We need a vacuum lifter for glass panes. A builder of mini cranes wants to sell it with his machines, about 150 a year, to glazing crews on building sites. It hangs on the crane's single hook (DIN 15401 no. 1) and carries panes of up to 600 kg. The crew turns the pane all the way round, with a lock every 90°, and swings it between upright and flat, all by hand and without it ever running away. Expect them to pick up a pane as much as 50 mm off centre. A pane picked up in the middle should hang level when it's flat.

The crane is small, so keep the lifter under 110 kg. Set up for 600 kg and locked upright, it should stay within 2.1 m wide, 1.6 m high including the hook point, and 240 mm deep from the glass, because it has to pass between scaffold and facade. The same lifter must also take small panes down to 1,000 x 800 mm, up to 300 kg, and long strips of 2.7 x 0.8 m, up to 450 kg. Crews change over on site without tools.

It has to meet EN 13155: two independent vacuum circuits, a warning by light and sound, and the pane stays on if the power goes. Supply is 12 V on board, 75 W at most, recharged from a 230 V socket. It works in rain, from -5 to 40 °C. On making it: we saw, turn, mill, laser-cut, bend and weld in house, and we have regular suppliers for castings, forgings, plastic and rubber moulding, springs, grinding, coating, circuit boards, hydraulics and pneumatics.

The designer's answer:

**Holding on with half the vacuum gone**

600 kg is 5.9 kN. The hard case is an upright pane with one circuit dead: friction alone holds it, on half the pads. I reckon the grip at -65 kPa, the least before the alarm sounds. A 330 mm pad seals on about 300 mm, so it pulls 0.0707 m² x 65 kPa = 4.6 kN.

Eight pads, four to a circuit, leave 18.4 kN after a failure. Four larger pads would be simpler, but for the same grip each needs 330 x √2 = 467 mm, and two rows of those cover 934 mm, too much for an 800 mm pane. So it is eight pads, 75 kg each, or 150 kg each on one circuit. Each circuit takes two opposite inner pads and the two outer pads of the other diagonal, so with all eight on, the pull stays centred whichever one fails.

The pad rubber is EPDM, compression moulded onto a 280 mm aluminium plate. At 1,200 a year it is the one piece that earns a mould. Each pad hangs on an M10 cross bolt and swivels 3° either way.

**Three pane formats from one frame**

The four inner pads stay on the frame and cover 792 x 694 mm, which suits the small pane. Their bolts stand only 26 mm apart, so that the heads clear the tray. The four outer pads sit on 41.3 mm square tubes that slide into 50.8 mm sockets and are held by 12 mm pins with spring clips. Folding arms would need no pins, but folded in they would lie over the control panel. For strips, two of the tubes go into side stubs, using a second pin hole, and the pads then span 2.38 m.

With the pane flat on one circuit, a tube carries 1.47 kN. Its weakest section is at the slot where the pad's hose comes out, 472 mm from the pad: 694 N m on 3.5 cm³, or about 200 MPa in S355. With 75 kg on a side stub's pad, the stub's rib, 12.7 x 50.8 mm, sees 0.74 kN x 0.99 m on 5.5 cm³, about 133 MPa, and even twice that stays below yield.

The sockets lie between two plates welded to a turned hub boss. Round them goes a folded tray in S235 with stainless covers. At this volume, saw, laser, brake, mill and weld suit nearly everything. The shapes follow: straight tubes, flat plates, and seats finished after welding wherever two must line up.

**One arm or a yoke**

A yoke with a leg on each side, outside the pads, would load the tilt bearings evenly. But the outer pads sweep a radius of 931 + 165 = 1,096 mm as the pane turns, so the legs alone would stand more than 2.19 m apart. I take a single arm in front of the hub, a 60.3 x 50.8 x 6.35 mm tube.

The rotation axis is a 40 mm spindle in two bronze bushes. With the pane upright its root sees 5.9 kN x 128 mm = 750 N m, or 120 MPa. Its head sits in a counterbore in the front of the hub disc, so the load does not depend on the weld. A thrust washer and an M30 nut carry the flat pane.

Everything pneumatic and electric turns with the frame, so no hose or wire crosses a joint that turns without end.

The lifting eye stands over the tilt pin, 153 mm from the glass, so a flat pane hangs level. The price is that an upright pane's weight lies some 166 mm to one side of the hook over a 732 mm drop, and it hangs 11 to 12° out of plumb once the lifter's own mass is counted. That is too much between scaffold and facade, so the eye must be able to shift toward the glass.

**Laying 600 kg down slowly**

An upright pane wants to fall flat. With the middle of a thick pane 166 mm from the tilt pin, that is 5.9 kN x 0.166 m = 980 N m, fading to nothing when flat. A gas spring matched to 600 kg would throw an empty frame upright. A friction brake at 75 mm radius and 0.3 friction needs 44 kN of clamping. An oil cylinder with a throttle adapts to any pane.

To keep the lifter shallow I give it a lever of only 38 mm, so it carries 25.7 kN. Bore 35 mm and rod 15.9 mm give 764 mm², hence 336 bar. The frame's own mass adds about 70 N m, which brings it to some 360 bar. A relief valve opens at 400 bar, where the 44.45 mm barrel sees about 170 MPa at its bore. The rod runs right through, so both rooms displace the same oil and no tank is needed. The roughly 90 cm³ of oil swells about 2.8 cm³ over 45 K. A sprung plunger inside the tail rod makes up 4.1 cm³.

The cylinder stands 73 mm beside the arm's centreline, which bends the arm sideways with 25.7 kN x 73 mm = 1.9 kN m, about 100 MPa from that alone. It also loads the left tilt bush most, by my estimate over 50 kN, or just over 70 MPa on 30 x 24 mm. That calls for PTFE-lined bushes on a ground and chromed 42CrMo4 pin, and a tilt boss milled in one piece with the arm's foot.

**Locks**

Both axes use the same lock: a sprung 16 mm bolt that a slanted cap draws 9 mm as its lever turns 90°. On tilt it holds the pane's 980 N m at 168 mm, 5.8 kN. On rotation it drops into one of four holes at 75 mm radius, where a pane 50 mm off centre (294 N m) puts 3.9 kN on it. The larger is 30 MPa in shear. A stop pad lies 0.65° past upright, so the bolt always reaches its hole first. Pushed onto it, the arm still clears the handrail, a 21.3 mm tube, by 26 mm. Fingers need 25, and a 25.4 mm tube would leave 22.

**Vacuum and supply**

Each circuit has its own 12 V pump, reservoir, check valve, filter, hand valve, gauge and switches, all bought except the welded reservoir. The check valves keep the pane on when power fails; for how long is to be tested. Pumps cut in at -68 kPa and stop at -75. The alarm sounds short of -65, where I reckon the grip: at -60 each pad would already have lost 0.35 kN of it. A 7 Ah battery feeds both circuits and is charged in place by a built-in 230 V charger. The buzzer has its own 9 V cell, so a dead main battery sounds it too. The outer pads' hoses run inside their tubes and plug into self-closing couplings on the housing wall. The panel's leads are long enough to lift it out while plugged in.

**Putting it together**

Arm, hub and frame are welded, bored and coated, then bushed. The frame gets its equipment and inner pads. The hub is pinned to the arm, and the filled cylinder goes on. Then the spindle passes through the frame and its nut is locked from the glass side. Covers and outer pads come last.

**Against the brief**

- 600 kg, flat: met on paper with both circuits on, open with one. One circuit pulls 18.4 kN against 5.9, and the ratio is the same for 300 kg on four pads. But that is with equal shares, and on one circuit it isn't shown: the outer tubes give, so two inner pads can be left with nearly all of it, 2.9 kN each, and twice that is over their 4.6. A 450 kg strip leaves them 2.2 kN each, and 50 mm off centre adds 4.4 x 50 / 364 = 0.6 to one. The sharing has to be worked out, and tubes or circuits changed to suit.
- 600 kg, upright on one circuit: missed. Twice the load needs friction of 11.8 / 18.4 = 0.64, which wet glass may not give. Slings round the pane's edges, hooked to the frame, must carry it alone. Where their hooks sit, and how they load the frame, has to be worked out.
- EN 13155 as a whole: missed as long as the main switch can silence the alarm. By light, only a green lamp going out warns; a red one must come on. The rest is to be tested.
- Size: met with the frame's long side level, 1.90 m wide, 1.44 m high and 210 mm deep when locked, the worm gear not counted. Hanging 11° out of plumb, though, the pane takes 1.33 x sin 11° = 0.25 m of the gap over the pads' height alone: missed, until the eye can shift toward the glass. Locked a quarter turn round, it is 1.90 m high, as the upper pads then stand above the eye: missed. Can the buyer live with that? The tilt lever stands out to about 310 mm while it is turned.
- Mass: met without worm gear, hand pump, slings, flat lock and shifting eye. It is specified at 90 kg; my own tally gives just over 95, which leaves them 14. With all of them on, it must be weighed.
- Small panes and strips: met for size, 792 x 694 mm and 2.38 m over the pads. Upright on one circuit they need at least the same 0.64 of friction, so slings too. Across an 800 mm side that leaves (800 - 694) / 2 = 53 mm, enough for 50 mm off centre. With the inner pads 24 mm further out along their slanted sockets it would be 41. How well the hoses reach from the side stubs is to be tested.
- Hook, changeover without tools and 230 V charging: met. The eye's opening is 50 mm.
- Turning by hand: met for a centred pane (bush friction some 20 kN x 20 mm x 0.1 = 40 N m, 0.1 kN at the handrail), missed at 50 mm off centre. With the lock drawn only that friction brakes the rotation, so such a pane can run away, and holding it takes at least 0.6 kN at the handrail. A self-locking worm gear with a crank must turn the frame. It costs mass and has yet to find room beside the hub disc: between disc and frame, 30 mm more to the pane would take the cylinder to some 420 bar, past its relief valve.
- Upright to flat: met for a centred pane. At 50 mm off centre: missed, as a flat pane can swing back up by some 17° (50 / 166), which the check valve leaves unbraked. It needs a lock when flat. Flat to upright: missed for heavy panes. The cylinder only brakes, and the last degrees would take up to 2.6 kN at the handrail. A hand pump between its oil rooms must raise the pane. That takes some 360 bar plus friction, so whether it stays under the relief valve's 400 is to be tested.
- Level when flat: met for a centred pane, as eye, tilt pin and hub axis line up.
- Power: met on paper. Two 30 W pumps, with 6 W for relays and lamps, take 2 x 30 + 6 = 66 W, or 5.5 A. With 36 W pumps it would be 78 W. To be measured.
- Rain: to be tested. The covers leave a ring gap of 2.5 mm round the hub, and 230 V lie inside. A strip of sponge rubber, 4 mm thick and glued round the index plate's rim, fills it and reaches onto the hub disc.
- Temperature: met for the oil by volume; the rest to be tested.

Other compromises I accept: the pads swivel without a return spring. The battery has no door and comes out behind the lower cover. One I can't accept. The main switch silences the alarm as well; a second vacuum switch in each circuit must keep it live while a pane hangs. Its port in the manifold, its room under the gauge and its leads to the relay board have to be worked out.

Still missing from the model that follows:

- Release waits for slings, worm gear, hand pump, flat lock, shifting eye, and the alarm's red lamp and second vacuum switches.
- The pads' load sharing comes before release too.

design.py (build123d, millimetres) builds the pieces and their assembly, and ends with product, the parts list, where each made piece names the folder of its shop programs. Its other words: bodies: what moves as one, the first standing still; joins: how the copies of a body hold; joints: a tree, each at 0 in the pose drawn; after: joints that move first; holds_by: the pair that keeps a setting, or hand, or load; stops: copies that meet at the end of a range; loops: pins that close a linkage; followers: pushed along until they touch; springs: their two ends; cables: drawn only; order: each copy with the way it comes from, and how far; show: about six seconds of the product at work; stands: false if it is held, hung or bolted down; mounted: what a wall, door or bench holds; slack: loose by nature, but captive; carries: the load of its use; yearly: how many are made in a year; spec: the ratings, loads, sizes and flows of such a product; turn: leaves its place by turning; drives: what moves each axis; tools: tool points with their payload. Part 1 of 4:

FILE: design.py
"""Vacuum glass lifter: 600 kg on eight pads, two circuits, tilted and turned by hand."""
import math

from build123d import *


# Pieces are placed in the lifter's own frame: X right, Y up from the hub, Z out from the glass.
T2, T3, T5, T6, T8, T10, T13 = 2.28, 3.04, 4.76, 6.35, 7.94, 9.53, 12.7  # stock plate
SHEET = 1.52
BEND_R = 2.3
LEAD_IN, RELIEF = 0.5, 3  # chamfers, and the width of a thread's undercut
FIT_UP = 0.6  # room between cut pieces that are welded
G18 = dict(d=8.8, tap=9.73, pitch=0.907)  # G1/8, ISO 228
G14 = dict(d=11.8, tap=13.16, pitch=1.337)  # G1/4, ISO 228
M4, M5, M6, M8 = dict(d=3.3, tap=4), dict(d=4.2, tap=5), dict(d=5, tap=6), dict(d=6.8, tap=8)

# Pads and their swivels
PAD_D, PAD_BACK_D, PAD_RECESS_D = 330, 280, 120
PAD_SEAT, PAD_LIP, PAD_RECESS, PAD_REBATE = 14, 2, 3, 3
PAD_H = PAD_SEAT + T10
PAD_SKIN, PAD_RIB_H, PAD_RIB_W, PAD_RIBS = 4, 4, 8, (30, 55, 80, 112, 130)
PAD_BOLTS = [(x, y) for x in (-13, 13) for y in (-85, 85)]  # close together, so that the inner pads' heads clear the tray
PAD_PORT, PAD_ELBOW_TURN, PAD_ELBOW_H, PAD_ELBOW_REACH = (68, 68), (0, -70), 13, 28
HOLDER_W, HOLDER_L, HOLDER_LUG_W, HOLDER_LUG_R = 80, 196, 44, 12
SWIVEL_Z, SWIVEL_BLOCK, SWIVEL_HOLE, SWIVEL_RANGE = 41.7, 25.4, 10.2, 3
PAD_WASHER, SWIVEL_WASHER, SWIVEL_PLAY = 2, 2, 1.5  # the end play takes up the scatter of two welded lugs and a sawn block

# Sockets and extensions: s runs out along a socket, t across it, both from the hub
SPREAD, SOCKET_T = 30, 42
CORNERS = [(1, 1), (-1, 1), (-1, -1), (1, -1)]
INNER_PAD_S, OUTER_PAD_S = 291, 930  # the inner pads leave 53 on either side of an 800 pane
SOCKET, EXT = 50.8, 41.275
SOCKET_MOUTH, SOCKET_TO, STUB_MOUTH, STUB_TO, STUB_PIN_X, EXT_TO = 300, 362, 338, 404, 385, 980
SOCKET_WALL, SOCKET_R, TROUGH_DROP, EXT_WALL, EXT_R = 3.8, 7, 2.5, 3, 5  # an extension has 1.9 of play in its socket
SOCKET_FROM, RIB_TO, EXT_FROM = 44, 230, 150
STUB_FROM = RIB_TO + T10
STUB_PIN_S = 292  # an extension's second hole, for the side stubs of the six-pad layout
HOSE_SLOT_S, HOSE_SLOT_L, HOSE_SLOT_W = 467, 36, 19
GROMMET_WALL, GROMMET_LIP = 1.5, 2
CHEEK_L = 76
PIN_S, PIN_D, PIN_HEAD_D, PIN_HOLE, PIN_L, PIN_CLIP_AT = 342, 12, 19.05, 13, 60, 54.2
HOLDER_LUG_Y = SOCKET / 2 + SWIVEL_WASHER + SWIVEL_PLAY / 2
BACK_Z = SWIVEL_Z + SWIVEL_BLOCK / 2
TUBE_Z, FRONT_Z = BACK_Z + SOCKET / 2, BACK_Z + SOCKET

# Housing
TRAY_S, TRAY_Y = 265, 315
TRAY_Z = 34
FLOOR_Z, COVER_Z = TRAY_Z + T2, FRONT_Z + T5
COVER_S, COVER_X, COVER_Y = 268, 302, 318
COVER_HOLE_R = 105  # clears the hub disc, so that each cover lifts off alone
HUB_STRIP_W = 8  # sponge rubber round the index plate's rim, drawn as the covers squeeze it; it reaches onto the hub disc
STRIP_L, STRIP_W, COVER_SCREW_HOLE, LAP_WASHER = 232, 20, 5.2, 0.8
SEAM_Y, LAP_Y, JOGGLE_Y, JOGGLE = 4, -9, 14, 10
SEAM_SCREWS, CORNER_SCREW = [(140, -3), (255, -3)], (276, 22)
END_SCREW_Y, END_SCREW_X = 302, (-105, 0, 105)
GUARD_D, GUARD_R = 21.3, 65
GUARD_WALL = 2
GUARD_X, GUARD_Y, GUARD_TOP, GUARD_LEAN = 366, -406, 266, 28.5
GUARD_Z = FRONT_Z - TROUGH_DROP + GUARD_D / 2  # it is the handrail, and passes 26 behind the arm even on its stop: ISO 13854 asks 25 for fingers
STRUT_D, STRUT_T = 9.525, -45
STRUT_Z = 94

# Rotation axis
BOSS_D, BOSS_BORE, BOSS_TOP = 63.5, 48, 111.5
BOSS_HOLE = BOSS_D + 0.4
SPINDLE_D, SPINDLE_THREAD, SPINDLE_STUD, SPINDLE_ROOT_R, END_PLAY = 40, 30, 16, 2, 0.5
SPINDLE_SPIGOT, SPINDLE_HEAD_D, SPINDLE_HEAD, SPINDLE_BEVEL = 62, 73, 7, 6
SPINDLE_WELL_D, SPINDLE_WELL, GREASE_WAY_Z = 16, 12, 68
KEYWAY_W, KEYWAY_R, TAB_R = 6, 11, 12.5  # for a DIN 5406 tab washer MB6
HUB_BUSH_L, HUB_FLANGE, HUB_FLANGE_D, THRUST_T, TAB_WASHER_T, SPINDLE_NUT_H = 30, 3, 60, 4.5, 1.25, 7
REAR_D, INDEX_R, INDEX_HOLE, INDEX_BEVEL = 180, 75, 17, 5.5
DISC_D, DISC_Z, NIPPLE_Y = 205, BOSS_TOP + HUB_FLANGE, -44
DISC_TOP = DISC_Z + T13
SHOULDER_Z = TRAY_Z - HUB_FLANGE - END_PLAY
SPINDLE_END = SHOULDER_Z - SPINDLE_STUD
RUN_PLAY, BUSH_PLAY, PRESS, WRAPPED = 0.06, 0.12, 0.07, 0.05  # pressing a bronze bush in closes half of its play; WRAPPED: a lined bush's oversize

# Tilt axis and lift arm. With the lock drawn, the left bush and lug bear the cylinder's thrust besides the pane.
TILT_RANGE, TILT_BOSS_D = 90, 50
TILT_Z, TILT_PIN_D, TILT_BORE, TILT_BUSH_L, TILT_FLANGE, TILT_FLANGE_D = 153, 30, 34, 26, 2, 42  # ISO 3547 flanged bushes
LUG_X, LUG_FROM, LUG_TO, LOCK_LUG_TOP = 41, -50, 80, 200
LUG_R, LOCK_LUG_W, TILT_PIN_DIMPLE = 30, 44, 2.5
SET_SCREW_L, SET_SCREW_ANGLES = 12, (90, 55)  # from the arm, in lock lug and tilt lug, whose loaded crown stays whole
TILT_BOSS_L = 2 * (LUG_X - TILT_FLANGE - END_PLAY)
ARM_W, ARM_TOP, FOOT_CREASE = 60.325, 645, 44
ARM_Z, ARM_D, ARM_WALL, ARM_R = 180, 50.8, 6.35, 8
FOOT_SEAM, FOOT_BEVEL, FOOT_HEEL, FOOT_HEEL_R = 52, 5, 40, 10
TONGUE_TO, TONGUE_PLAY, TONGUE_R, FOOT_PIN_Y, FOOT_PIN_D, FOOT_PIN_L = 95, 1.5, 3, 72, 15.875, 56
STOP_Y, STOP_W, STOP_L, STOP_GAP = 78, 44.45, 19.05, 1  # the stop lies just past upright, so that the bolt always finds its bush first
STOP_H, TILT_OVER = ARM_Z - ARM_D / 2 - DISC_TOP - STOP_GAP, math.degrees(STOP_GAP / (STOP_Y + STOP_L / 2))
EYE_Y, EYE_R, EYE_HOLE, EYE_TONGUE = 732, 42, 50, 60  # the eye's outline
EYE_SLOT_W, EYE_SLOT_L, EYE_LAND, EYE_HEEL = T13 + FIT_UP, EYE_TONGUE - T5, 8, 20  # the eye stands out of a slot in the arm's back wall, with a land for its fillets
SHELF_Y, SHELF_X, SHELF_W, GUSSET_H, GUSSET_L = 560, -90, 38, 62, 50
TOP_LUG_W, TOP_LUG_D, TOP_LUG_L, TOP_LUG_R = 28.575, 31.75, 40, 12

# Locks: one design for both axes, Z along the bolt from the plate that carries it.
# The tilt bolt runs in PTFE-lined bushes, and is drawn with about 80 N on its knob; the spring presses with 66 to 112 N.
TILT_LOCK_Y, LOCK_BLOCK_L, LOCK_BLOCK_T = 166, 66.675, 9.525
LOCK_BLOCK_FRONT, LOCK_BLOCK_LAND, LOCK_RAMP = 17, 12.5, 30
LINED_SEAT, LINED_L, BLOCK_BUSH_L = 18, 12, 8  # ISO 3547 bushes of 16 bore
BLOCK_SEAT_L, SEAT_RUN_OUT, LOCK_MOUTH = 9, 1, 2  # drill and reamer run out in the chamfer of the housing's mouth
LOCK_D, LOCK_CAM_Z, LOCK_TOP, LOCK_SLANT, LOCK_TURN, LOCK_NIPPLE_Z, LOCK_SCREW_Z = 31.75, 42, 68, 22, 90, 15, 61.5
BOLT_D, BOLT_PLAY, BOLT_COLLAR, BOLT_STEM, BOLT_REACH, BOLT_SHOULDER, BOLT_END = 16, 0.15, 11.5, 10, 9, 3, 64
LOCK_ROOM, LOCK_WAY = BOLT_D + 0.5, BOLT_STEM + 0.2
SPRING_SEAT, SPRING_D, SPRING_WIRE, SPRING_FREE, SPRING_COILS = 33, 15.5, 1.8, 43, 7
LEVER_Z, LEVER_D, LEVER_R, LEVER_ANGLE, KNOB_D, KNOB_STUD = 57, 7.938, 117, 227, 25, 8.5
LOCK_LIFT = LOCK_D * math.tan(math.radians(LOCK_SLANT)) * math.sin(math.radians(LOCK_TURN / 2))

# Lowering cylinder: Z runs from the top pin toward the fork. The upper oil room bears the pane; the valve lets off a jolt at 400 bar.
CYL_X, CYL_TOP_Y, FORK_Y = -LUG_X - 2.5 * T13, 535, -60
CYL_TOP_Z, FORK_Z = 175, 193
CYL_OUT = math.hypot(CYL_TOP_Y - FORK_Y, FORK_Z - CYL_TOP_Z)
STROKE = CYL_OUT - math.hypot(CYL_TOP_Y - (FORK_Z - TILT_Z), TILT_Z - FORK_Y - CYL_TOP_Z)
STROKE_OVER = (Vector(FORK_Y, FORK_Z - TILT_Z).rotate(Axis.Z, TILT_OVER) - Vector(CYL_TOP_Y, CYL_TOP_Z - TILT_Z)).length - CYL_OUT
SLEEVE_D, SLEEVE_WALL, SLEEVE_FROM, SLEEVE_TO, SLEEVE_SCREW = 47.625, 3, 30, 211, 203
HEAD_FROM, HEAD_SLOT, HEAD_SLOT_TO, HEAD_FLATS, HEAD_SPIGOT = -14, 29.5, 19, 42, 12
TOP_BOLT_D, TOP_BOLT_HEAD, TOP_BOLT_FLATS, TOP_BOLT_STUD = 16, 7, 19, 19
BARREL_D, BARREL_L, COLLAR = 44.45, 208, 4
BORE, GLAND_THREAD, GLAND_SCREWED, BARREL_CORE, BARREL_LEAD = 35, 38, 10, 36.4, 15
BARREL_FROM = SLEEVE_TO + COLLAR
PISTON_L, PISTON_NECK, ROD_D, ROD_HOLE, TAIL_ROD_L = 34, 10, 15.875, 16, 162
ROD_PILOT, ROD_PILOTED, ROD_THREAD, ROD_STUD, ROD_RELIEF = 11, 10, 10, 12, 2  # M10x1
TOP_GLAND_L, GLAND_SPIGOT, GLAND_SEAL, GLAND_NOSE, SPARE_STROKE = 31, 18, 18, 22, 1.5
CLOCK_GROOVE_D, CLOCK_GROOVE_W, SLEEVE_SCREW_L = 37, 6, 6
SEAL_CORD, BACKUP_T, GROOVE_W, GROOVE_DEEP, WIPER_W = 2.5, 1, 4.15, 2, 2.5
ROD_SEALS, WIPER_AT = (5 - COLLAR - GLAND_SPIGOT, 5), 2.75 - COLLAR  # from the barrel's ends
PISTON_TO = BARREL_FROM + TOP_GLAND_L + STROKE + PISTON_L
BOTTOM_GLAND_L = BARREL_FROM + BARREL_L - PISTON_TO - SPARE_STROKE
# A sprung plunger in the tail rod keeps the lower room at 1 to 4 bar: its 4 cm3 make up the oil from -10 to 50 C
FEED_AT, FEED_D, FEED_WAY = 6, 3, 4.5
STORE_D, STORE_FLOOR, STORE_THREAD, STORE_TAPPED, STORE_PLUG_L = 10, 50, 12, 10, 8
PLUNGER_HEAD, PLUNGER_STEM, PLUNGER_L, PLUNGER_CORD, PLUNGER_GROOVE = 12, 7, 52, 1.5, (1.15, 2)
STORE_SPRING_D, STORE_SPRING_WIRE, STORE_SPRING_FREE, STORE_SPRING_COILS = 9.5, 1, 112, 30
STORE_SEAT = TAIL_ROD_L - STORE_PLUG_L
PLUNGER_TRAVEL = STORE_SEAT - STORE_FLOOR - PLUNGER_L
PLUNGER_AT = STORE_FLOOR + PLUNGER_TRAVEL / 2
FORK_W, FORK_L, FORK_END, FORK_SLOT, FORK_PIN_D, FORK_NECK = 32, 64, 19, 16, 16, (26, 24)  # DIN 71752 G16x32
FORK_THREAD, FORK_PITCH, FORK_SCREWED = ROD_D, 1.411, 24  # 5/8-18 UNF
FORK_LUG_R, FORK_LUG_NOSE, FORK_LUG_TO, FORK_LUG_NECK, FORK_LUG_NECK_R = 17, 4, 55, (-32, 175), 25
ROD_L = CYL_OUT - FORK_L - PISTON_TO
OIL_PORTS, PORT_D, PORT_TOP, BANJO_W, BANJO_REACH, THROTTLE_L, PIPE_D = (243, 393), 15.875, 45, 16, 29, 74, 7.938
UNION_FLATS, UNION_L = 17, 15  # ISO 8434-1 nut 8L, and the pipe that it swallows
PIPE_L = (OIL_PORTS[1] - OIL_PORTS[0] - THROTTLE_L) / 2 - BANJO_REACH + 2 * UNION_L
PORT_SPIGOT, PORT_DRILLED, PORT_TAPPED, PIPE_WALL, PORT_RELIEF_D = 8, 15, 12, 1.5, BORE + 1.2

# Vacuum and electrics inside the housing
TANK_W, TANK_D, TANK_WALL, TANK_R, TANK_X, TANK_Y, TANK_L = 101.6, 63.5, 2, 4, 54, 160, 142
HOSE_Z, TUBE, GAUGE_TUBE = 46.6, 8, 4
TANK_PORTS, TANK_SWITCH = (-26, 26), (-10, 82)
MANIFOLD_X, MANIFOLD_Y, MANIFOLD_L, MANIFOLD_W, MANIFOLD_H = 130, -36, 96, 31.75, 20.637
MANIFOLD_PORTS = dict(inlet=(12, -1), low=(38, -1), gauge=(79, -1), far_high=(25, 1), high=(55, 1))
MANIFOLD_SWITCH, MANIFOLD_SCREWS, FITTING_L = 87, [(12, 10.5), (55, -10.5)], 14
PUMP_X, PUMP_Y, BUFFER_H, BUFFER_STUD, PUMP_FEET = 166, 50, 20, 10, [(x, y) for x in (-42, 44) for y in (-17, 17)]
PUMP_INLET, PUMP_TAGS = (10, 35, 34), (-60, 0, 26)
BATTERY_L, BATTERY_W, BATTERY_H, BATTERY_Y, BATTERY_TAGS = 151, 94, 65, -241, [(-62, 55), (-62, 10)]
STRAP_W, STRAP_LIP, STRAP_FOOT, STRAP_SCREW_X, CUSHION, CUSHION_FITTED = 30, 16, 20, 90, 6, 4
CELL_S, CELL_T, CELL_SIZE, CELL_STUDS, CELL_PITCH = 243, 150, (46.4, 26.5, 17.5), 2.1, 12.7  # IEC 6LR61
CELL_HOLDER_L, CELL_FLOOR, CELL_SCREW_Z, CELL_SCREWS, CELL_TAG = 55, 3.5, 1.5, (-15, 15), 4
CELL_ROOM, CELL_CONTACT_D = CELL_SIZE[0] + CELL_STUDS, 6
CHARGER_X, CHARGER_Y, CHARGER_SIZE, CHARGER_SCREWS = 122, 236, (28, 72, 50), (-26, 26)
EARTH_AT, EARTH_STUD_L, EARTH_TAG, EARTH_WIRE_Z = (149, 212), 10, 0.8, 60
BOARD_Y, BOARD_Z, BOARD_L, BOARD_W, BOARD_R, BOARD_T = -147, 42, 126, 60, 2, 1.6
BOARD_HOLES = [(x, y) for x in (-58, 58) for y in (-25, 25)]
# Keyed plugs on the board: middle and number of poles; JST VH for power, XH for the rest
PLUGS = dict(battery=(-46, -23, 2), left_pump=(-46, 23, 2), right_pump=(46, 23, 2), left_switch=(-31, 23, 2), right_switch=(31, 23, 2),
             left_lamp=(-18, 23, 2), right_lamp=(18, 23, 2), left_tank=(-9, 23, 2), right_tank=(9, 23, 2),
             charger=(0, 23, 2), buzzer=(-30, -23, 2), test=(-14, -23, 2), cell=(0, -23, 2), meter=(14, -23, 2), on_lamp=(30, -23, 2), main=(46, -23, 4))
POWER_PLUGS, POWER_PITCH, SIGNAL_PITCH, TAG_PITCH = ("battery", "left_pump", "right_pump"), 3.96, 2.5, 5

# Fittings on the walls
COUPLING_T, COUPLING_OUT, COUPLING_IN, BULKHEAD_HOLE, VALVE_HOLE = 40, 46, 18, 12.5, 13.5
VALVE_S, VALVE_Z, VALVE_T, VALVE_TRAVEL, VALVE_BLOCK, VALVE_HEX = 286, 68, (106, 190), 10, 17, 9
FILTER_L = 40
GLAND_T, GLAND_Z = 128, 62
PLUG_X, PLUG_Y, PLUG_Z, PLUG_NECK = 149, 295, 84, 14

# Panel
GAUGE_AT, LAMP_AT = (178, -39), (130, -39)
BUZZER_AT, TEST_AT, METER_AT, ON_LAMP_AT, ROCKER_AT = (-86, -148), (-29, -148), (31, -148), (98, -148), (98, -207)
GAUGE_D, METER_D, BUZZER_D, LAMP_D, ROCKER_CUT = 50, 52, 28, 12, (22, 30)  # panel cut-outs

UP = (Align.CENTER, Align.CENTER, Align.MIN)
DOWN = (Align.CENTER, Align.CENTER, Align.MAX)
COS, SIN, TAN = (f(math.radians(SPREAD)) for f in (math.cos, math.sin, math.tan))


def spot(s, t, z, sx=1, sy=1):
    """The point s along and t across the socket of that corner."""
    return Vector(sx * (s * COS - t * SIN), sy * (s * SIN + t * COS), z)


HUB_HEIGHT = spot(OUTER_PAD_S, SOCKET_T, 0).Y + PAD_D / 2


def facing(origin, way=(0, 0, 1), across=None):
    """The place at origin whose Z points that way."""
    return Plane(origin=origin, x_dir=across, z_dir=way).location


def hexagon(s, y):
    """The housing's outline: slanted walls s from the hub, top and bottom y from it."""
    x = (s - y * SIN) / COS
    return [(s / COS, 0), (x, y), (-x, y), (-s / COS, 0), (-x, -y), (x, -y)]


def outline(points, plane=Plane.XY, radius=0):
    """A closed outline with its corners rounded."""
    with BuildSketch(plane) as sketch:
        Polygon(*points, align=None)
        if radius:
            fillet(sketch.vertices(), radius)
    return sketch.sketch


def half_section(*points):
    """Half of a turned piece's section, as (diameter, z); a third number chamfers that corner."""
    corners = [Vector(p[0] / 2, p[1]) for p in points]
    cut = []
    for k, (point, here) in enumerate(zip(points, corners)):
        near = (corners[k - 1], corners[(k + 1) % len(corners)])
        cut += [here + (other - here).normalized() * point[2] for other in near] if len(point) > 2 else [here]
    return outline([(p.X, p.Y) for p in cut], Plane.XZ)


def box_section(plane, w, h, wall, r):
    with BuildSketch(plane) as sketch:
        RectangleRounded(w, h, r)
        RectangleRounded(w - 2 * wall, h - 2 * wall, r - wall, mode=Mode.SUBTRACT)
    return sketch.sketch


def hex_section(across, plane=Plane.XY):
    with BuildSketch(plane) as sketch:
        RegularPolygon(across / 2, 6, major_radius=False)
    return sketch.sketch


def folded_section(points, plane, thickness, radius):
    """The section of a folded strip whose middle runs through the points."""
    with BuildSketch(plane) as sketch:
        with BuildLine():
            FilletPolyline(*points, radius=radius + thickness / 2)
        trace(line_width=thickness)
    return sketch.sketch


def touching(centre, r, point, side):
    """The angle at which a straight from the point touches the circle, to the right (1) or left (-1) of it as seen from the point."""
    way = Vector(point) - Vector(centre)
    return math.degrees(math.atan2(way.Y, way.X) + side * math.acos(r / way.length))


def hole(at, along, depth, **sizes):
    return dict(at=list(at), along=list(along), depth=depth, **sizes)


def drilled(holes):
    """What drill, tap and reamer take out."""
    tools = []
    for h in holes:
        plane, r = Plane(origin=h["at"], z_dir=h["along"]), h.get("ream", h["d"]) / 2
        tools += [Solid.make_cylinder(r, h["depth"], plane), Solid.make_cone(r, 0, 0.6 * r, plane.offset(h["depth"]))]
        if "tap" in h:
            tools.append(Solid.make_cylinder(h["tap"] / 2, h["tap_depth"], plane))
    return tools


def through(points, thickness, **sizes):
    """Holes through a plate that lies on z = 0."""
    more = dict(tap_depth=thickness + 3) if "tap" in sizes else {}
    return [hole((x, y, thickness), (0, 0, -1), thickness + 6, **sizes, **more) for x, y in points]


# Lift arm. Plates that stand edge-on lie with X up the arm and Y out from the glass.
ARM_HOLES = [hole((ARM_W / 2, FOOT_PIN_Y, 0), (-1, 0, 0), ARM_W + 2, d=16)]


def make_arm_tube():
    with BuildPart() as tube:
        extrude(box_section(Plane.XZ.offset(-FOOT_SEAM), ARM_W, ARM_D, ARM_WALL, ARM_R), amount=ARM_TOP - FOOT_SEAM, dir=(0, 1, 0))
        with BuildSketch():
            with Locations((0, ARM_TOP)):
                SlotCenterToCenter(2 * EYE_SLOT_L, EYE_SLOT_W, rotation=90)
        extrude(amount=-ARM_D / 2, mode=Mode.SUBTRACT)
        add(drilled(ARM_HOLES), mode=Mode.SUBTRACT)
    return tube.part


def make_foot_pin():
    """It crosses tube and tongue, holds the load by itself, and is plug welded flush at both ends"""
    with BuildPart() as pin:
        Cylinder(FOOT_PIN_D / 2, FOOT_PIN_L)
    return pin.part


def make_top_cap():
    with BuildPart() as cap:
        with BuildSketch():
            RectangleRounded(ARM_W + 3, ARM_D + 3, ARM_R)
            with Locations((0, ARM_WALL - ARM_D / 2)):
                Rectangle(EYE_SLOT_W, ARM_D, align=(Align.CENTER, Align.MIN), mode=Mode.SUBTRACT)
        extrude(amount=T5)
    return cap.part


def make_lifting_eye():
    """Set back over the tilt pin, so that a flat pane hangs level; the opening takes a DIN 15401 no. 1 hook.
    Its heel lies on the tube's back wall and covers the slot's round end; the fillet round slot and heel carries the load, and is crack tested."""
    seat, tongue = ARM_TOP + T5, ARM_D / 2 - ARM_WALL - FIT_UP / 2
    foot, back, front = seat - EYE_TONGUE, ARM_Z - ARM_D / 2, ARM_Z + ARM_D / 2
    with BuildPart() as eye:
        with BuildSketch():
            with BuildLine():
                start, end = (touching((EYE_Y, TILT_Z), EYE_R, (seat, z), side) for z, side in ((back - EYE_LAND, 1), (front, -1)))
                ring = CenterArc((EYE_Y, TILT_Z), EYE_R, start, (end - start) % 360)
                Polyline(ring @ 1, (seat, front), (seat, ARM_Z + tongue), (foot, ARM_Z + tongue), (foot, back),
                         (foot - EYE_HEEL, back), (foot - EYE_HEEL, back - EYE_LAND), (seat, back - EYE_LAND), ring @ 0)
            make_face()
            with Locations((EYE_Y, TILT_Z)):
                Circle(EYE_HOLE / 2, mode=Mode.SUBTRACT)
        extrude(amount=T13)
    return eye.part


def make_shelf():
    with BuildPart() as shelf:
        with BuildSketch() as plan:
            Rectangle(-SHELF_X - ARM_W / 2, SHELF_W, align=(Align.MAX, Align.CENTER))
            fillet(plan.vertices().group_by(Axis.X)[0], 4)
        extrude(amount=T13)
    return shelf.part


def make_gusset():
    with BuildPart() as gusset:
        extrude(outline([(0, 0), (0, GUSSET_H), (-2, GUSSET_H), (-GUSSET_L, 2), (-GUSSET_L, 0)]), amount=T10)
    return gusset.part


TOP_LUG_HOLES = [hole((-TOP_LUG_W / 2, 0, 0), (1, 0, 0), TOP_LUG_W + 4, d=15.5, ream=TOP_BOLT_D)]


def make_top_lug():
    """Its bore is drilled and reamed after welding, from the side away from the arm."""
    with BuildPart() as lug:
        with Locations((0, SHELF_Y - CYL_TOP_Y - TOP_LUG_L / 2)):
            Box(TOP_LUG_W, TOP_LUG_L, TOP_LUG_D)
        fillet(lug.edges().filter_by(Axis.X).group_by(Axis.Y)[0], TOP_LUG_R)
        add(drilled(TOP_LUG_HOLES), mode=Mode.SUBTRACT)
    return lug.part


LOCK_BLOCK_HOLES = through([(0, 0)], LOCK_BLOCK_T, d=LINED_SEAT - 0.5)
LOCK_RAMP_L = LOCK_BLOCK_T / math.tan(math.radians(LOCK_RAMP))


def make_lock_block():
    """Its ramp pushes the bolt back as the pane comes upright, so that it catches by itself. The bush's seat ends short of the arm's wall."""
    side_view = [(-LOCK_BLOCK_LAND - LOCK_RAMP_L, 0), (LOCK_BLOCK_FRONT, 0), (LOCK_BLOCK_FRONT, LOCK_BLOCK_T), (-LOCK_BLOCK_LAND, LOCK_BLOCK_T)]
    with BuildPart() as block:
        extrude(outline(side_view, Plane.YZ), amount=LOCK_BLOCK_L / 2, both=True)
        add(drilled(LOCK_BLOCK_HOLES), mode=Mode.SUBTRACT)
        with Locations((0, 0, LOCK_BLOCK_T)):
            Hole(LINED_SEAT / 2, BLOCK_SEAT_L)
    return block.part


FOOT_MIDDLE, FOOT_BACK, FOOT_FRONT = (ARM_Z - TILT_Z + side * ARM_D / 2 for side in (0, -1, 1))
FOOT_SLOPES = touching((0, 0), TILT_BOSS_D / 2, (FOOT_CREASE, FOOT_FRONT), 1), touching((0, 0), TILT_BOSS_D / 2, (FOOT_HEEL, FOOT_BACK), -1)
TONGUE = (ARM_D - 2 * ARM_WALL - TONGUE_PLAY, ARM_W - 2 * ARM_WALL - TONGUE_PLAY)
BOSS_NIPPLE = facing(Vector(TILT_BOSS_D / 2, 0).rotate(Axis.Z, FOOT_SLOPES[0]), Vector(1, 0).rotate(Axis.Z, FOOT_SLOPES[0]), (0, 0, 1))
TILT_BOSS_HOLES = [hole(BOSS_NIPPLE.position, -BOSS_NIPPLE.position.normalized(), 15, tap_depth=11, **M6),
                   hole((FOOT_PIN_Y, FOOT_MIDDLE, TONGUE[1] / 2), (0, 0, -1), TONGUE[1] + 2, d=16)]


def make_tilt_boss():
    """Boss and arm foot in one piece, whose steel goes all round the pin. Its tongue backs a full-penetration weld to the tube."""
    front, back = FOOT_SLOPES
    with BuildPart() as boss:
        with BuildSketch() as side_view:
            with BuildLine():
                eye = CenterArc((0, 0), TILT_BOSS_D / 2, front, (back - front) % 360)
                Polyline(eye @ 1, (FOOT_HEEL, FOOT_BACK), (FOOT_CREASE, FOOT_BACK), (FOOT_CREASE, FOOT_FRONT), eye @ 0)
            make_face()
            fillet(side_view.vertices().sort_by_distance((FOOT_HEEL, FOOT_BACK, 0))[0], FOOT_HEEL_R)
        extrude(amount=ARM_W / 2, both=True)
        Cylinder(TILT_BOSS_D / 2, TILT_BOSS_L, rotation=(0, 0, back))
        for size, r, start, end, bevel in (((ARM_D, ARM_W), ARM_R, FOOT_CREASE, FOOT_SEAM, FOOT_BEVEL), (TONGUE, TONGUE_R, FOOT_SEAM, TONGUE_TO, 1)):
            with BuildSketch(Plane.YZ.offset(start)):
                with Locations((FOOT_MIDDLE, 0)):
                    RectangleRounded(*size, r)
            extrude(amount=end - start)
            chamfer(boss.faces().sort_by(Axis.X)[-1].edges(), bevel)
        Hole(TILT_BORE / 2)
        chamfer(boss.edges().filter_by(GeomType.CIRCLE).filter_by(lambda edge: abs(edge.radius - TILT_BORE / 2) < 0.01), 1)
        add(drilled(TILT_BOSS_HOLES), mode=Mode.SUBTRACT)
    return boss.part


TILT_PIN_R, TILT_PIN_L = (TILT_PIN_D - RUN_PLAY) / 2, 2 * (LUG_X + T13)
SET_SCREW_WAYS = [Vector(1, 0).rotate(Axis.Z, angle) for angle in SET_SCREW_ANGLES]
TILT_PIN_HOLES = [hole(way * TILT_PIN_R + (0, 0, z), -way, TILT_PIN_DIMPLE, d=6.2) for way, z in zip(SET_SCREW_WAYS, (TILT_PIN_L - T13 / 2, T13 / 2))]


def tilt_pin_blank(stock=0):
    """stock: what is left for the grinder."""
    d = 2 * (TILT_PIN_R + stock)
    return half_section((0, 0), (d, 0, 1 + stock), (d, TILT_PIN_L, 1 + stock), (0, TILT_PIN_L))


def make_tilt_pin():
    """The set screws enter its two dimples."""
    with BuildPart() as pin:
        revolve(tilt_pin_blank())
        add(drilled(TILT_PIN_HOLES), mode=Mode.SUBTRACT)
    return pin.part


# Hub
LINED_HOLE = dict(d=LINED_SEAT - 0.5, ream=LINED_SEAT)
LOCK_SEAT = dict(along=(0, 0, 1), depth=T13 + SEAT_RUN_OUT, **LINED_HOLE)  # cut from the face that the lock's housing leaves free
DISC_HOLES = [hole((0, -INDEX_R, 0), **LOCK_SEAT)] + through([(0, NIPPLE_Y)], T13, **M6)
DISC_BORE, DISC_SEAT = SPINDLE_SPIGOT + 0.4, SPINDLE_HEAD_D + 0.2


def make_hub_disc():
    """Its nipple greases the index plate, on which the lock's bolt rides."""
    with BuildPart() as disc:
        Cylinder(DISC_D / 2, T13, align=UP)
        with Locations((0, 0, T13)):
            CounterBoreHole(DISC_BORE / 2, DISC_SEAT / 2, SPINDLE_HEAD)
        add(drilled(DISC_HOLES), mode=Mode.SUBTRACT)
    return disc.part


JOURNAL_D = SPINDLE_D - BUSH_PLAY
SPINDLE_HOLES = [hole((0, JOURNAL_D / 2, GREASE_WAY_Z), (0, -1, 0), JOURNAL_D / 2, d=4)]


def spindle_blank():
    seat = DISC_TOP - SPINDLE_HEAD
    with BuildSketch() as section:
        add(Plane.XZ.to_local_coords(half_section(
            (0, SPINDLE_END + SPINDLE_WELL), (SPINDLE_WELL_D, SPINDLE_END + SPINDLE_WELL), (SPINDLE_WELL_D, SPINDLE_END), (SPINDLE_THREAD, SPINDLE_END, 1.2),
            (SPINDLE_THREAD, SHOULDER_Z), (JOURNAL_D, SHOULDER_Z, LEAD_IN), (JOURNAL_D, DISC_Z), (SPINDLE_SPIGOT, DISC_Z, LEAD_IN), (SPINDLE_SPIGOT, seat),
            (SPINDLE_HEAD_D, seat, LEAD_IN), (SPINDLE_HEAD_D, DISC_TOP, SPINDLE_BEVEL), (0, DISC_TOP))))
        fillet(section.vertices().sort_by_distance((JOURNAL_D / 2, DISC_Z, 0))[0], SPINDLE_ROOT_R)
    return Plane.XZ * section.sketch


def make_spindle():
    """It goes in from the front, so that its head holds the load whatever becomes of the weld in its bevel (50 MPa).
    The shoulder behind sets the end play; a nipple sunk in the rear end fills the room between the bushes."""
    well = SPINDLE_END + SPINDLE_WELL
    with BuildPart() as spindle:
        revolve(spindle_blank())
        with BuildSketch(Plane.XY.offset(SPINDLE_END)):
            with GridLocations(2 * KEYWAY_R + SPINDLE_WELL_D, 0, 2, 1):
                SlotOverall(SPINDLE_WELL_D, KEYWAY_W)
        extrude(amount=SPINDLE_STUD, mode=Mode.SUBTRACT)
        add(drilled([hole((0, 0, well), (0, 0, 1), GREASE_WAY_Z + 2.5 - well, tap_depth=8, **M6), *SPINDLE_HOLES]), mode=Mode.SUBTRACT)
    return spindle.part


def make_thrust_washer():
    """Two tabs in the spindle's keyways keep the bush's friction from the nut."""
    with BuildPart() as washer:
        with BuildSketch():
            Circle(HUB_FLANGE_D / 2)
            Circle(SPINDLE_THREAD / 2 + 0.2, mode=Mode.SUBTRACT)
            with GridLocations(2 * KEYWAY_R + 12 + 0.8, 0, 2, 1):
                SlotOverall(12, KEYWAY_W - 0.4)
        extrude(amount=THRUST_T)
    return washer.part


SET_SCREW_HOLES = [hole(way * LUG_R + (0, TILT_Z, T13 / 2), -way, LUG_R, tap_depth=LUG_R - TILT_PIN_D / 2 + 2, **M6) for way in SET_SCREW_WAYS]
TILT_LUG_HOLES = SET_SCREW_HOLES[1:]
LOCK_LUG_HOLES = SET_SCREW_HOLES[:1] + [hole((TILT_LOCK_Y, ARM_Z, 0), **LOCK_SEAT)]


def make_tilt_lug():
    with BuildPart() as lug:
        with BuildSketch():
            with BuildLine():
                crown = CenterArc((0, TILT_Z), LUG_R, 58, 72)
                Polyline(crown @ 1, (LUG_FROM, DISC_TOP + 10), (LUG_FROM, DISC_TOP), (LUG_TO, DISC_TOP), (LUG_TO, DISC_TOP + 4), crown @ 0)
            make_face()
            with Locations((0, TILT_Z)):
                Circle(TILT_PIN_D / 2, mode=Mode.SUBTRACT)
        extrude(amount=T13)
        add(drilled(TILT_LUG_HOLES), mode=Mode.SUBTRACT)
    return lug.part


def make_lock_lug():
    back, front = ARM_Z - LOCK_LUG_W / 2, ARM_Z + LOCK_LUG_W / 2
    with BuildPart() as lug:
        with BuildSketch() as plan:
            with BuildLine():
                crown = CenterArc((0, TILT_Z), LUG_R, 80, 50)
                Polyline(crown @ 1, (LUG_FROM, DISC_TOP + 10), (LUG_FROM, DISC_TOP), (LUG_TO, DISC_TOP), (LUG_TO + 30, back),
                         (LOCK_LUG_TOP, back), (LOCK_LUG_TOP, front), (LUG_TO, front), crown @ 0)
            make_face()
            fillet(plan.vertices().group_by(Axis.X)[-1], 8)
            with Locations((0, TILT_Z)):
                Circle(TILT_PIN_D / 2, mode=Mode.SUBTRACT)
        extrude(amount=T13)
        add(drilled(LOCK_LUG_HOLES), mode=Mode.SUBTRACT)
    return lug.part


FORK_LUG_HOLES = through([(FORK_Y, FORK_Z)], T13, **LINED_HOLE)


def make_fork_lug():
    """The eye is drawn out on the side that the rod pushes to, and stands on the disc's rim."""
    nose, rear = FORK_Y - FORK_LUG_NOSE, FORK_Y - FORK_LUG_NOSE - FORK_LUG_R
    with BuildPart() as lug:
        with BuildSketch() as plan:
            with BuildLine():
                start = touching((FORK_Y, FORK_Z), FORK_LUG_R, FORK_LUG_NECK, 1)
                crown = CenterArc((FORK_Y, FORK_Z), FORK_LUG_R, start, 90 - start)
                back = CenterArc((nose, FORK_Z), FORK_LUG_R, 90, 90)
                Line(crown @ 1, back @ 0)
                Polyline(back @ 1, (rear, DISC_TOP + 14), (rear + 7, DISC_TOP), (FORK_LUG_TO, DISC_TOP), (FORK_LUG_TO, DISC_TOP + 4), FORK_LUG_NECK, crown @ 0)
            make_face()
            fillet(plan.vertices().sort_by_distance((*FORK_LUG_NECK, 0))[0], FORK_LUG_NECK_R)
        extrude(amount=T13)
        add(drilled(FORK_LUG_HOLES), mode=Mode.SUBTRACT)
    return lug.part


def make_lug_spacer():
    """Welded to fork lug and tilt lug along its top, it leads the rod's force straight back to the tilt pin"""
    with BuildPart() as spacer:
        with BuildSketch():
            Polygon((LUG_FROM + 4, DISC_TOP), (FORK_LUG_TO - 6, DISC_TOP), (FORK_LUG_TO - 6, DISC_TOP + 3), (-LUG_R + 6, TILT_Z + 11), (LUG_FROM + 4, DISC_TOP + 8), align=None)
            with Locations((0, TILT_Z)):
                Circle(TILT_PIN_D / 2 + 2, mode=Mode.SUBTRACT)
        extrude(amount=T13)
    return spacer.part


def make_stop_pad():
    with BuildPart() as pad:
        Box(STOP_W, STOP_L, STOP_H, align=UP)
    return pad.part


# Locks: the cap rides up the housing's greased, slanted end and draws the bolt
LOCK_CAM = Plane(origin=(0, 0, LOCK_CAM_Z), z_dir=(math.sin(math.radians(LOCK_SLANT)), 0, math.cos(math.radians(LOCK_SLANT))))
LOCK_CAM_RISE = 6.5
LOCK_CAP_HOLES = [hole((LOCK_D / 2, 0, LEVER_Z), (-1, 0, 0), LOCK_D / 2 - 2, d=8), hole((LOCK_D / 2, 0, LEVER_Z), (-1, 0, 0), LOCK_D + 5, tap_depth=LOCK_D + 2.5, **M6),
                  hole((0, -LOCK_D / 2, LOCK_SCREW_Z), (0, 1, 0), LOCK_D / 2 - 1, tap_depth=LOCK_D / 2 - 3, **M4)]
LOCK_HOUSING_HOLES = [hole((LOCK_D / 2, 0, LOCK_NIPPLE_Z), (-1, 0, 0), 13, tap_depth=10.5, **M6)]
LOCK_BOLT_HOLES = [hole((BOLT_STEM / 2, 0, LEVER_Z), (-1, 0, 0), BOLT_STEM + 2, d=6.1)]


def lock_housing_blank():
    top = LOCK_CAM_Z + LOCK_CAM_RISE
    return half_section((LOCK_ROOM, 0, LOCK_MOUTH), (LOCK_D, 0, 1), (LOCK_D, top), (LOCK_WAY, top), (LOCK_WAY, SPRING_SEAT), (LOCK_ROOM, SPRING_SEAT))


def make_lock_housing():
    with BuildPart() as housing:
        revolve(lock_housing_blank())
        split(bisect_by=LOCK_CAM, keep=Keep.BOTTOM)
        add(drilled(LOCK_HOUSING_HOLES), mode=Mode.SUBTRACT)
    return housing.part


def lock_cap_blank():
    low, floor = LOCK_CAM_Z - LOCK_CAM_RISE, BOLT_END + 1
    return half_section((BOLT_STEM, low), (LOCK_D, low), (LOCK_D, LOCK_TOP, 1), (0, LOCK_TOP), (0, floor), (BOLT_STEM, floor))


def make_lock_cap():
    with BuildPart() as cap:
        revolve(lock_cap_blank())
        split(bisect_by=LOCK_CAM, keep=Keep.TOP)
        add(drilled(LOCK_CAP_HOLES), mode=Mode.SUBTRACT)
    return cap.part


def make_lock_bolt():
    """Its collar meets the spring's seat and stops the lever where the cam is still steep enough to send it home."""
    d, stem, tip, stop = BOLT_D - BOLT_PLAY, BOLT_STEM - 0.1, -T13 - BOLT_REACH, SPRING_SEAT - LOCK_LIFT
    with BuildPart() as bolt:
        revolve(half_section((0, tip), (d, tip, 1), (d, BOLT_SHOULDER, 0.3), (BOLT_COLLAR, BOLT_SHOULDER), (BOLT_COLLAR, stop), (stem, stop), (stem, BOLT_END, LEAD_IN), (0, BOLT_END)))
        add(drilled(LOCK_BOLT_HOLES), mode=Mode.SUBTRACT)
    return bolt.part


def coil(d, wire, length):
    with BuildPart() as spring:
        with BuildSketch():
            Circle(d / 2)
            Circle(d / 2 - wire, mode=Mode.SUBTRACT)
        extrude(amount=length)
    return spring.part


def make_lock_spring():
    return coil(SPRING_D, SPRING_WIRE, SPRING_SEAT - BOLT_SHOULDER)


LEVER_TIP, LEVER_THREAD_TO, LEVER_ROOT, LEVER_NECK = 0.5 - LOCK_D / 2, 1 - BOLT_STEM / 2, (BOLT_STEM - 0.1) / 2, LEVER_R - 0.4 * KNOB_D


def make_lock_lever():
    """It enters the cap at its full diameter, passes the bolt's stem as a cross pin, and is screwed into the cap's far wall."""
    end = LEVER_NECK + KNOB_STUD
    with BuildPart() as lever:
        revolve(half_section((0, LEVER_TIP), (6, LEVER_TIP, 0.6), (6, LEVER_ROOT), (LEVER_D, LEVER_ROOT, 0.3),
                             (LEVER_D, LEVER_NECK), (4.5, LEVER_NECK), (4.5, LEVER_NECK + 2), (6, LEVER_NECK + 2), (6, end, 0.6), (0, end)))
    return lever.part


# Lowering cylinder: a through rod keeps both oil rooms equal
HEAD_HOLES = [hole((HEAD_FLATS / 2, 0, 0), (-1, 0, 0), HEAD_FLATS + 4, d=15.5, ream=TOP_BOLT_D)]
SLEEVE_BORE = SLEEVE_D - 2 * SLEEVE_WALL
SLEEVE_HOLES = [hole((side * SLEEVE_D / 2, 0, SLEEVE_SCREW), (-side, 0, 0), 8, tap_depth=6, **M5) for side in (-1, 1)] + [hole((0, SLEEVE_D / 2, SLEEVE_FROM + 16), (0, -1, 0), 6, d=3)]
BARREL_HOLES = [hole((-BARREL_D / 2, 0, z - BARREL_FROM), (1, 0, 0), 8, d=PORT_SPIGOT) for z in OIL_PORTS]


def cylinder_head_blank():
    spigot, end = SLEEVE_BORE - 0.2, SLEEVE_FROM + HEAD_SPIGOT
    return half_section((0, HEAD_FROM), (SLEEVE_D, HEAD_FROM, 2), (SLEEVE_D, SLEEVE_FROM, 1), (spigot, SLEEVE_FROM), (spigot, end, 1), (0, end))


def make_cylinder_head():
    with BuildPart() as head:
        revolve(cylinder_head_blank())
        with Locations((0, 0, HEAD_SLOT_TO)):
            Box(HEAD_SLOT, 2 * SLEEVE_D, 2 * SLEEVE_D, align=DOWN, mode=Mode.SUBTRACT)
            with GridLocations(HEAD_FLATS + 10, 0, 2, 1):
                Box(10, SLEEVE_D, 2 * SLEEVE_D, align=DOWN, mode=Mode.SUBTRACT)
        add(drilled(HEAD_HOLES), mode=Mode.SUBTRACT)
    return head.part


def make_cylinder_sleeve():
    with BuildPart() as sleeve:
        with BuildSketch(Plane.XY.offset(SLEEVE_FROM)):
            Circle(SLEEVE_D / 2)
            Circle(SLEEVE_BORE / 2, mode=Mode.SUBTRACT)
        extrude(amount=SLEEVE_TO - SLEEVE_FROM)
        add(drilled(SLEEVE_HOLES), mode=Mode.SUBTRACT)
    return sleeve.part


PORT_FROM_END = BARREL_FROM + BARREL_L - OIL_PORTS[1]
PORT_RELIEF = [(BORE, PORT_FROM_END - 7), (PORT_RELIEF_D, PORT_FROM_END - 4.5), (PORT_RELIEF_D, PORT_FROM_END + 4.5), (BORE, PORT_FROM_END + 7)]


def make_barrel():
    """The bore is relieved at the lower port, which the piston's ring passes on its way in."""
    with BuildPart() as barrel:
        undercut, floor = GLAND_THREAD + 0.4, GLAND_SCREWED + RELIEF
        near = [(BORE, BARREL_LEAD), (BARREL_CORE, floor), (undercut, floor), (undercut, GLAND_SCREWED), (GLAND_THREAD, GLAND_SCREWED), (GLAND_THREAD, 0), (BARREL_D, 0, LEAD_IN)]
        revolve(half_section(*near, *[(p[0], BARREL_L - p[1], *p[2:]) for p in near[::-1] + PORT_RELIEF]))
        add(drilled(BARREL_HOLES), mode=Mode.SUBTRACT)
    return barrel.part


def groove(d, z, deep, width=GROOVE_W):
    """A seal's groove in a face of diameter d, the way of rising z."""
    return [(d, z - width / 2), (d - 2 * deep, z - width / 2), (d - 2 * deep, z + width / 2), (d, z + width / 2)]


def gland_section(length, rod_grooves, *outer_end):
    """Its nose is the piston's stop, and leaves the oil port free."""
    land, top, undercut = BORE - RUN_PLAY, outer_end[0][1], GLAND_THREAD - 2.2
    return half_section((ROD_HOLE, top, LEAD_IN), *outer_end, (undercut, 0), (undercut, RELIEF), (GLAND_THREAD, RELIEF), (GLAND_THREAD, GLAND_SCREWED, 1), (land, GLAND_SCREWED),
                        *groove(land, GLAND_SEAL, GROOVE_DEEP), (land, GLAND_NOSE, 1), (BORE - 6, GLAND_NOSE), (BORE - 6, length, LEAD_IN), (ROD_HOLE, length, LEAD_IN), *rod_grooves[::-1])


def make_top_gland():
    """The sleeve's screws clamp in its ring groove, so that the barrel is turned until its ports face left."""
    top, spigot = -COLLAR - GLAND_SPIGOT, SLEEVE_BORE - 0.2
    ring_groove = groove(spigot, SLEEVE_SCREW - BARREL_FROM, (spigot - CLOCK_GROOVE_D) / 2, CLOCK_GROOVE_W)
    with BuildPart() as gland:
        revolve(gland_section(TOP_GLAND_L, groove(ROD_HOLE, ROD_SEALS[0], -GROOVE_DEEP), (spigot, top, 1), *ring_groove, (spigot, -COLLAR), (SLEEVE_D, -COLLAR), (SLEEVE_D, 0, LEAD_IN)))
    return gland.part


BOTTOM_GLAND_HOLES = [hole((side * 14, 0, -COLLAR), (0, 0, 1), COLLAR, d=4) for side in (-1, 1)]  # for a face spanner


def make_bottom_gland():
    grooves = groove(ROD_HOLE, WIPER_AT, -GROOVE_DEEP, WIPER_W) + groove(ROD_HOLE, ROD_SEALS[1], -GROOVE_DEEP)
    with BuildPart() as gland:
        revolve(gland_section(BOTTOM_GLAND_L, grooves, (BARREL_D, -COLLAR, 1), (BARREL_D, 0)))
        add(drilled(BOTTOM_GLAND_HOLES), mode=Mode.SUBTRACT)
    return gland.part


PISTON_D, PISTON_NECK_D, PILOT_D = BORE - 0.2, BORE - 4, ROD_PILOT - 0.03
PISTON_HOLES = [hole((PISTON_NECK_D / 2, 0, PISTON_L - FEED_AT), (-1, 0, 0), PISTON_NECK_D / 2 - 3, d=FEED_D)]
ROD_TIP = -PISTON_L - ROD_PILOTED - ROD_STUD
PISTON_ROD_HOLES = [hole((PILOT_D / 2, 0, -FEED_AT), (-1, 0, 0), PILOT_D / 2, d=FEED_D)]


def piston_blank(stock=0):
    """stock: what is left on both faces for the grinder."""
    top, neck, bottom = -stock, PISTON_L - PISTON_NECK, PISTON_L + stock
    return half_section((ROD_PILOT, top, 0.3 + stock), (PISTON_D, top, 1 + stock), *groove(PISTON_D, PISTON_L / 2, GROOVE_DEEP - 0.1), (PISTON_D, neck, 1),
                        (PISTON_NECK_D, neck), (PISTON_NECK_D, bottom, LEAD_IN + stock), (ROD_PILOT, bottom, 0.3 + stock))


def make_piston():
    """A ring with parallel faces, clamped between the rods; the glands guide it clear of the bore. Its side hole feeds the plunger."""
    with BuildPart() as piston:
        revolve(piston_blank())
        add(drilled(PISTON_HOLES), mode=Mode.SUBTRACT)
    return piston.part


def piston_rod_blank():
    pilot_end, undercut, end = ROD_TIP + ROD_STUD, ROD_THREAD - 1.6, ROD_L + FORK_SCREWED
    return half_section((0, ROD_TIP), (ROD_THREAD, ROD_TIP, 0.7), (ROD_THREAD, pilot_end - ROD_RELIEF), (undercut, pilot_end - ROD_RELIEF), (undercut, pilot_end), (PILOT_D, pilot_end, (PILOT_D - ROD_THREAD) / 2),
                        *groove(PILOT_D, -FEED_AT, 0.7, 2 * FEED_D), (PILOT_D, 0), (ROD_D, 0, 0.3), (ROD_D, end, 1.2), (0, end))


def make_piston_rod():
    """One long pilot centres both the piston and the tail rod. Its depth in the fork sets the flat position."""
    with BuildPart() as bar:
        revolve(piston_rod_blank())
        add(drilled([hole((0, 0, ROD_TIP), (0, 0, 1), 2 - FEED_AT - ROD_TIP, d=FEED_WAY), *PISTON_ROD_HOLES]), mode=Mode.SUBTRACT)
    return bar.part

# The tail rod's bores as (diameter, depth): from the piston's end the pilot seat, thread and oil way; from the other the plug's thread and the plunger's bore
TAIL_SEAT, TAIL_SEAT_DRILL = (ROD_PILOT, ROD_PILOTED + 1), (ROD_PILOT - 0.2, ROD_PILOTED + ROD_RELIEF)
TAIL_TAP, TAIL_TAP_DRILL = (ROD_THREAD, ROD_PILOTED + ROD_STUD + 3), (ROD_THREAD - 1, ROD_PILOTED + ROD_STUD + 6)
STORE_TAP, STORE_TAP_DRILL = (STORE_THREAD, STORE_TAPPED), (STORE_THREAD - 1, STORE_TAPPED + 3)
STORE_BORE, STORE_DRILL = (STORE_D, TAIL_ROD_L - STORE_FLOOR - 1), (STORE_D - 0.2, TAIL_ROD_L - STORE_FLOOR)


def tail_rod_blank():
    return half_section((0, 0), (ROD_D, 0, 0.3), (ROD_D, TAIL_ROD_L, 0.8), (0, TAIL_ROD_L))


def make_tail_rod():
    with BuildPart() as bar:
        revolve(tail_rod_blank())
        for d, depth in (TAIL_SEAT, TAIL_SEAT_DRILL, TAIL_TAP, TAIL_TAP_DRILL, (FEED_WAY, STORE_FLOOR + 1)):
            Cylinder(d / 2, depth, align=UP, mode=Mode.SUBTRACT)
        with Locations((0, 0, TAIL_ROD_L)):
            for d, depth in (STORE_TAP, STORE_BORE, STORE_DRILL):
                Cylinder(d / 2, depth, align=DOWN, mode=Mode.SUBTRACT)
        add(drilled([hole((0, 0, TAIL_ROD_L), (0, 0, -1), STORE_TAP_DRILL[1], d=STORE_TAP_DRILL[0])]), mode=Mode.SUBTRACT)
    return bar.part


def make_plunger():
    """Its stem guides the spring, and meets the plug before the spring closes."""
    d = STORE_D - 0.1
    with BuildPart() as plunger:
        revolve(half_section((0, 0), (d, 0, 1.2), *groove(d, PLUNGER_HEAD / 2, *PLUNGER_GROOVE), (d, PLUNGER_HEAD, 0.3), (PLUNGER_STEM, PLUNGER_HEAD), (PLUNGER_STEM, PLUNGER_L, LEAD_IN), (0, PLUNGER_L)))
    return plunger.part


def make_plunger_spring():
    return coil(STORE_SPRING_D, STORE_SPRING_WIRE, STORE_SEAT - PLUNGER_AT - PLUNGER_HEAD)


TOP_BOLT_GRIP, TOP_BOLT_BAR, TOP_WASHER = HEAD_FLATS - 0.2, 22.225, 2.5


def top_bolt_blank():
    d, end = TOP_BOLT_D - 0.1, TOP_BOLT_GRIP + TOP_BOLT_STUD
    return half_section((0, -TOP_BOLT_HEAD), (TOP_BOLT_BAR, -TOP_BOLT_HEAD, 1.5), (TOP_BOLT_BAR, 0), (d, 0), (d, TOP_BOLT_GRIP, LEAD_IN), (9.5, TOP_BOLT_GRIP),
                        (9.5, TOP_BOLT_GRIP + RELIEF), (12, TOP_BOLT_GRIP + RELIEF), (12, end, 1.2), (0, end))


def make_top_bolt():
    """A shoulder bolt: its plain shank carries the cylinder. The nut clamps the head's ears until its washer meets the shoulder, so that the bolt turns in the lug."""
    with BuildPart() as bolt:
        revolve(top_bolt_blank())
        extrude(hex_section(TOP_BOLT_FLATS), amount=2 * TOP_BOLT_GRIP, both=True, mode=Mode.INTERSECT)
    return bolt.part


def make_port_boss():
    seat, spigot, floor = BARREL_D / 2, PORT_SPIGOT - 0.1, PORT_TOP - PORT_DRILLED
    with BuildPart() as boss:
        revolve(half_section((4, seat - 3), (spigot, seat - 3, 0.3), (spigot, seat), (PORT_D, seat), (PORT_D, PORT_TOP, LEAD_IN), (G18["tap"], PORT_TOP),
                             (G18["tap"], PORT_TOP - PORT_TAPPED), (G18["d"], PORT_TOP - PORT_TAPPED), (G18["d"], floor), (4, floor - 0.3 * (G18["d"] - 4))))
    return boss.part


def make_oil_pipe():
    with BuildPart() as pipe:
        with BuildSketch():
            Circle(PIPE_D / 2)
            Circle(PIPE_D / 2 - PIPE_WALL, mode=Mode.SUBTRACT)
        extrude(amount=PIPE_L)
    return pipe.part


FORK_CLIP_Z = FORK_W + 0.4


def make_fork_pin():
    """Grooved for a DIN 6799 clip, size 12."""
    d, end = FORK_PIN_D - RUN_PLAY, FORK_CLIP_Z + 4
    with BuildPart() as pin:
        revolve(half_section((0, -4), (PIN_HEAD_D, -4, 1), (PIN_HEAD_D, 0), (d, 0), (d, FORK_CLIP_Z), (12, FORK_CLIP_Z), (12, FORK_CLIP_Z + 1.35), (d, FORK_CLIP_Z + 1.35), (d, end, LEAD_IN), (0, end)))
    return pin.part


# Frame
def cross_hole(x, width):
    return [hole((x, width / 2, 0), (0, -1, 0), width + 2, d=PIN_HOLE)]


SOCKET_HOLES, STUB_HOLES, EXT_HOLES = cross_hole(PIN_S, SOCKET), cross_hole(STUB_PIN_X, SOCKET), cross_hole(PIN_S, EXT) + cross_hole(STUB_PIN_S, EXT)


def socket_tube(start, mouth, end, holes):
    """A square socket that ends in an open trough, in which an extension is laid and pushed home."""
    with BuildPart() as tube:
        extrude(box_section(Plane.YZ.offset(start), SOCKET, SOCKET, SOCKET_WALL, SOCKET_R), amount=end - start)
        with BuildSketch(Plane.XY.offset(SOCKET / 2 - SOCKET_R)):
            with Locations((mouth, 0)):
                RectangleRounded(2 * (end - mouth), SOCKET - 2 * SOCKET_WALL, 5, align=(Align.MIN, Align.CENTER))
        extrude(amount=SOCKET_R, mode=Mode.SUBTRACT)
        with Locations((mouth, 0, SOCKET / 2 - TROUGH_DROP)):
            Box(end, SOCKET, SOCKET_R, align=(Align.MIN, Align.CENTER, Align.MIN), mode=Mode.SUBTRACT)
        add(drilled(holes), mode=Mode.SUBTRACT)
    return tube.part


def make_socket():
    return socket_tube(SOCKET_FROM, SOCKET_MOUTH, SOCKET_TO, SOCKET_HOLES)


def make_side_stub():
    return socket_tube(STUB_FROM, STUB_MOUTH, STUB_TO, STUB_HOLES)


def square_plate(width, r, thickness):
    with BuildPart() as plate:
        with BuildSketch():
            RectangleRounded(width, width, r)
        extrude(amount=thickness)
    return plate.part


def make_socket_end():
    """Seal welded onto a socket's inner end, it keeps rain and chips out of the housing"""
    return square_plate(SOCKET - SOCKET_WALL, SOCKET_R - SOCKET_WALL / 2, T3)


def make_stub_end():
    """It shuts a side stub, and leads its bending into the rib"""
    return square_plate(SOCKET, SOCKET_R, T10)


def make_extension():
    with BuildPart() as tube:
        extrude(box_section(Plane.YZ.offset(EXT_FROM), EXT, EXT, EXT_WALL, EXT_R), amount=EXT_TO - EXT_FROM)
        with BuildSketch():
            with Locations((HOSE_SLOT_S, 0)):
                SlotOverall(HOSE_SLOT_L, HOSE_SLOT_W)
        extrude(amount=EXT, mode=Mode.SUBTRACT)
        add(drilled(EXT_HOLES), mode=Mode.SUBTRACT)
    return tube.part


def make_cheek():
    top, foot = SOCKET / 2 + EXT / 2 - 2, SWIVEL_BLOCK / 2 + 4
    with BuildPart() as cheek:
        extrude(outline([(-foot, 0), (foot, 0), (CHEEK_L / 2, 12), (CHEEK_L / 2, top), (-CHEEK_L / 2, top), (-CHEEK_L / 2, 12)], radius=3), amount=T5)
    return cheek.part


SWIVEL_BLOCK_HOLES = [hole((0, SOCKET / 2, 0), (0, -1, 0), SOCKET + 2, d=SWIVEL_HOLE)]


def make_swivel_block():
    """Its back edges meet the pad holder and end the swivel's range."""
    with BuildPart() as block:
        Box(SWIVEL_BLOCK, SOCKET, SWIVEL_BLOCK)
        add(drilled(SWIVEL_BLOCK_HOLES), mode=Mode.SUBTRACT)
    return block.part


SOCKET_PIN_HOLES = [hole((PIN_D / 2, 0, PIN_CLIP_AT), (-1, 0, 0), PIN_D + 2, d=3.3)]
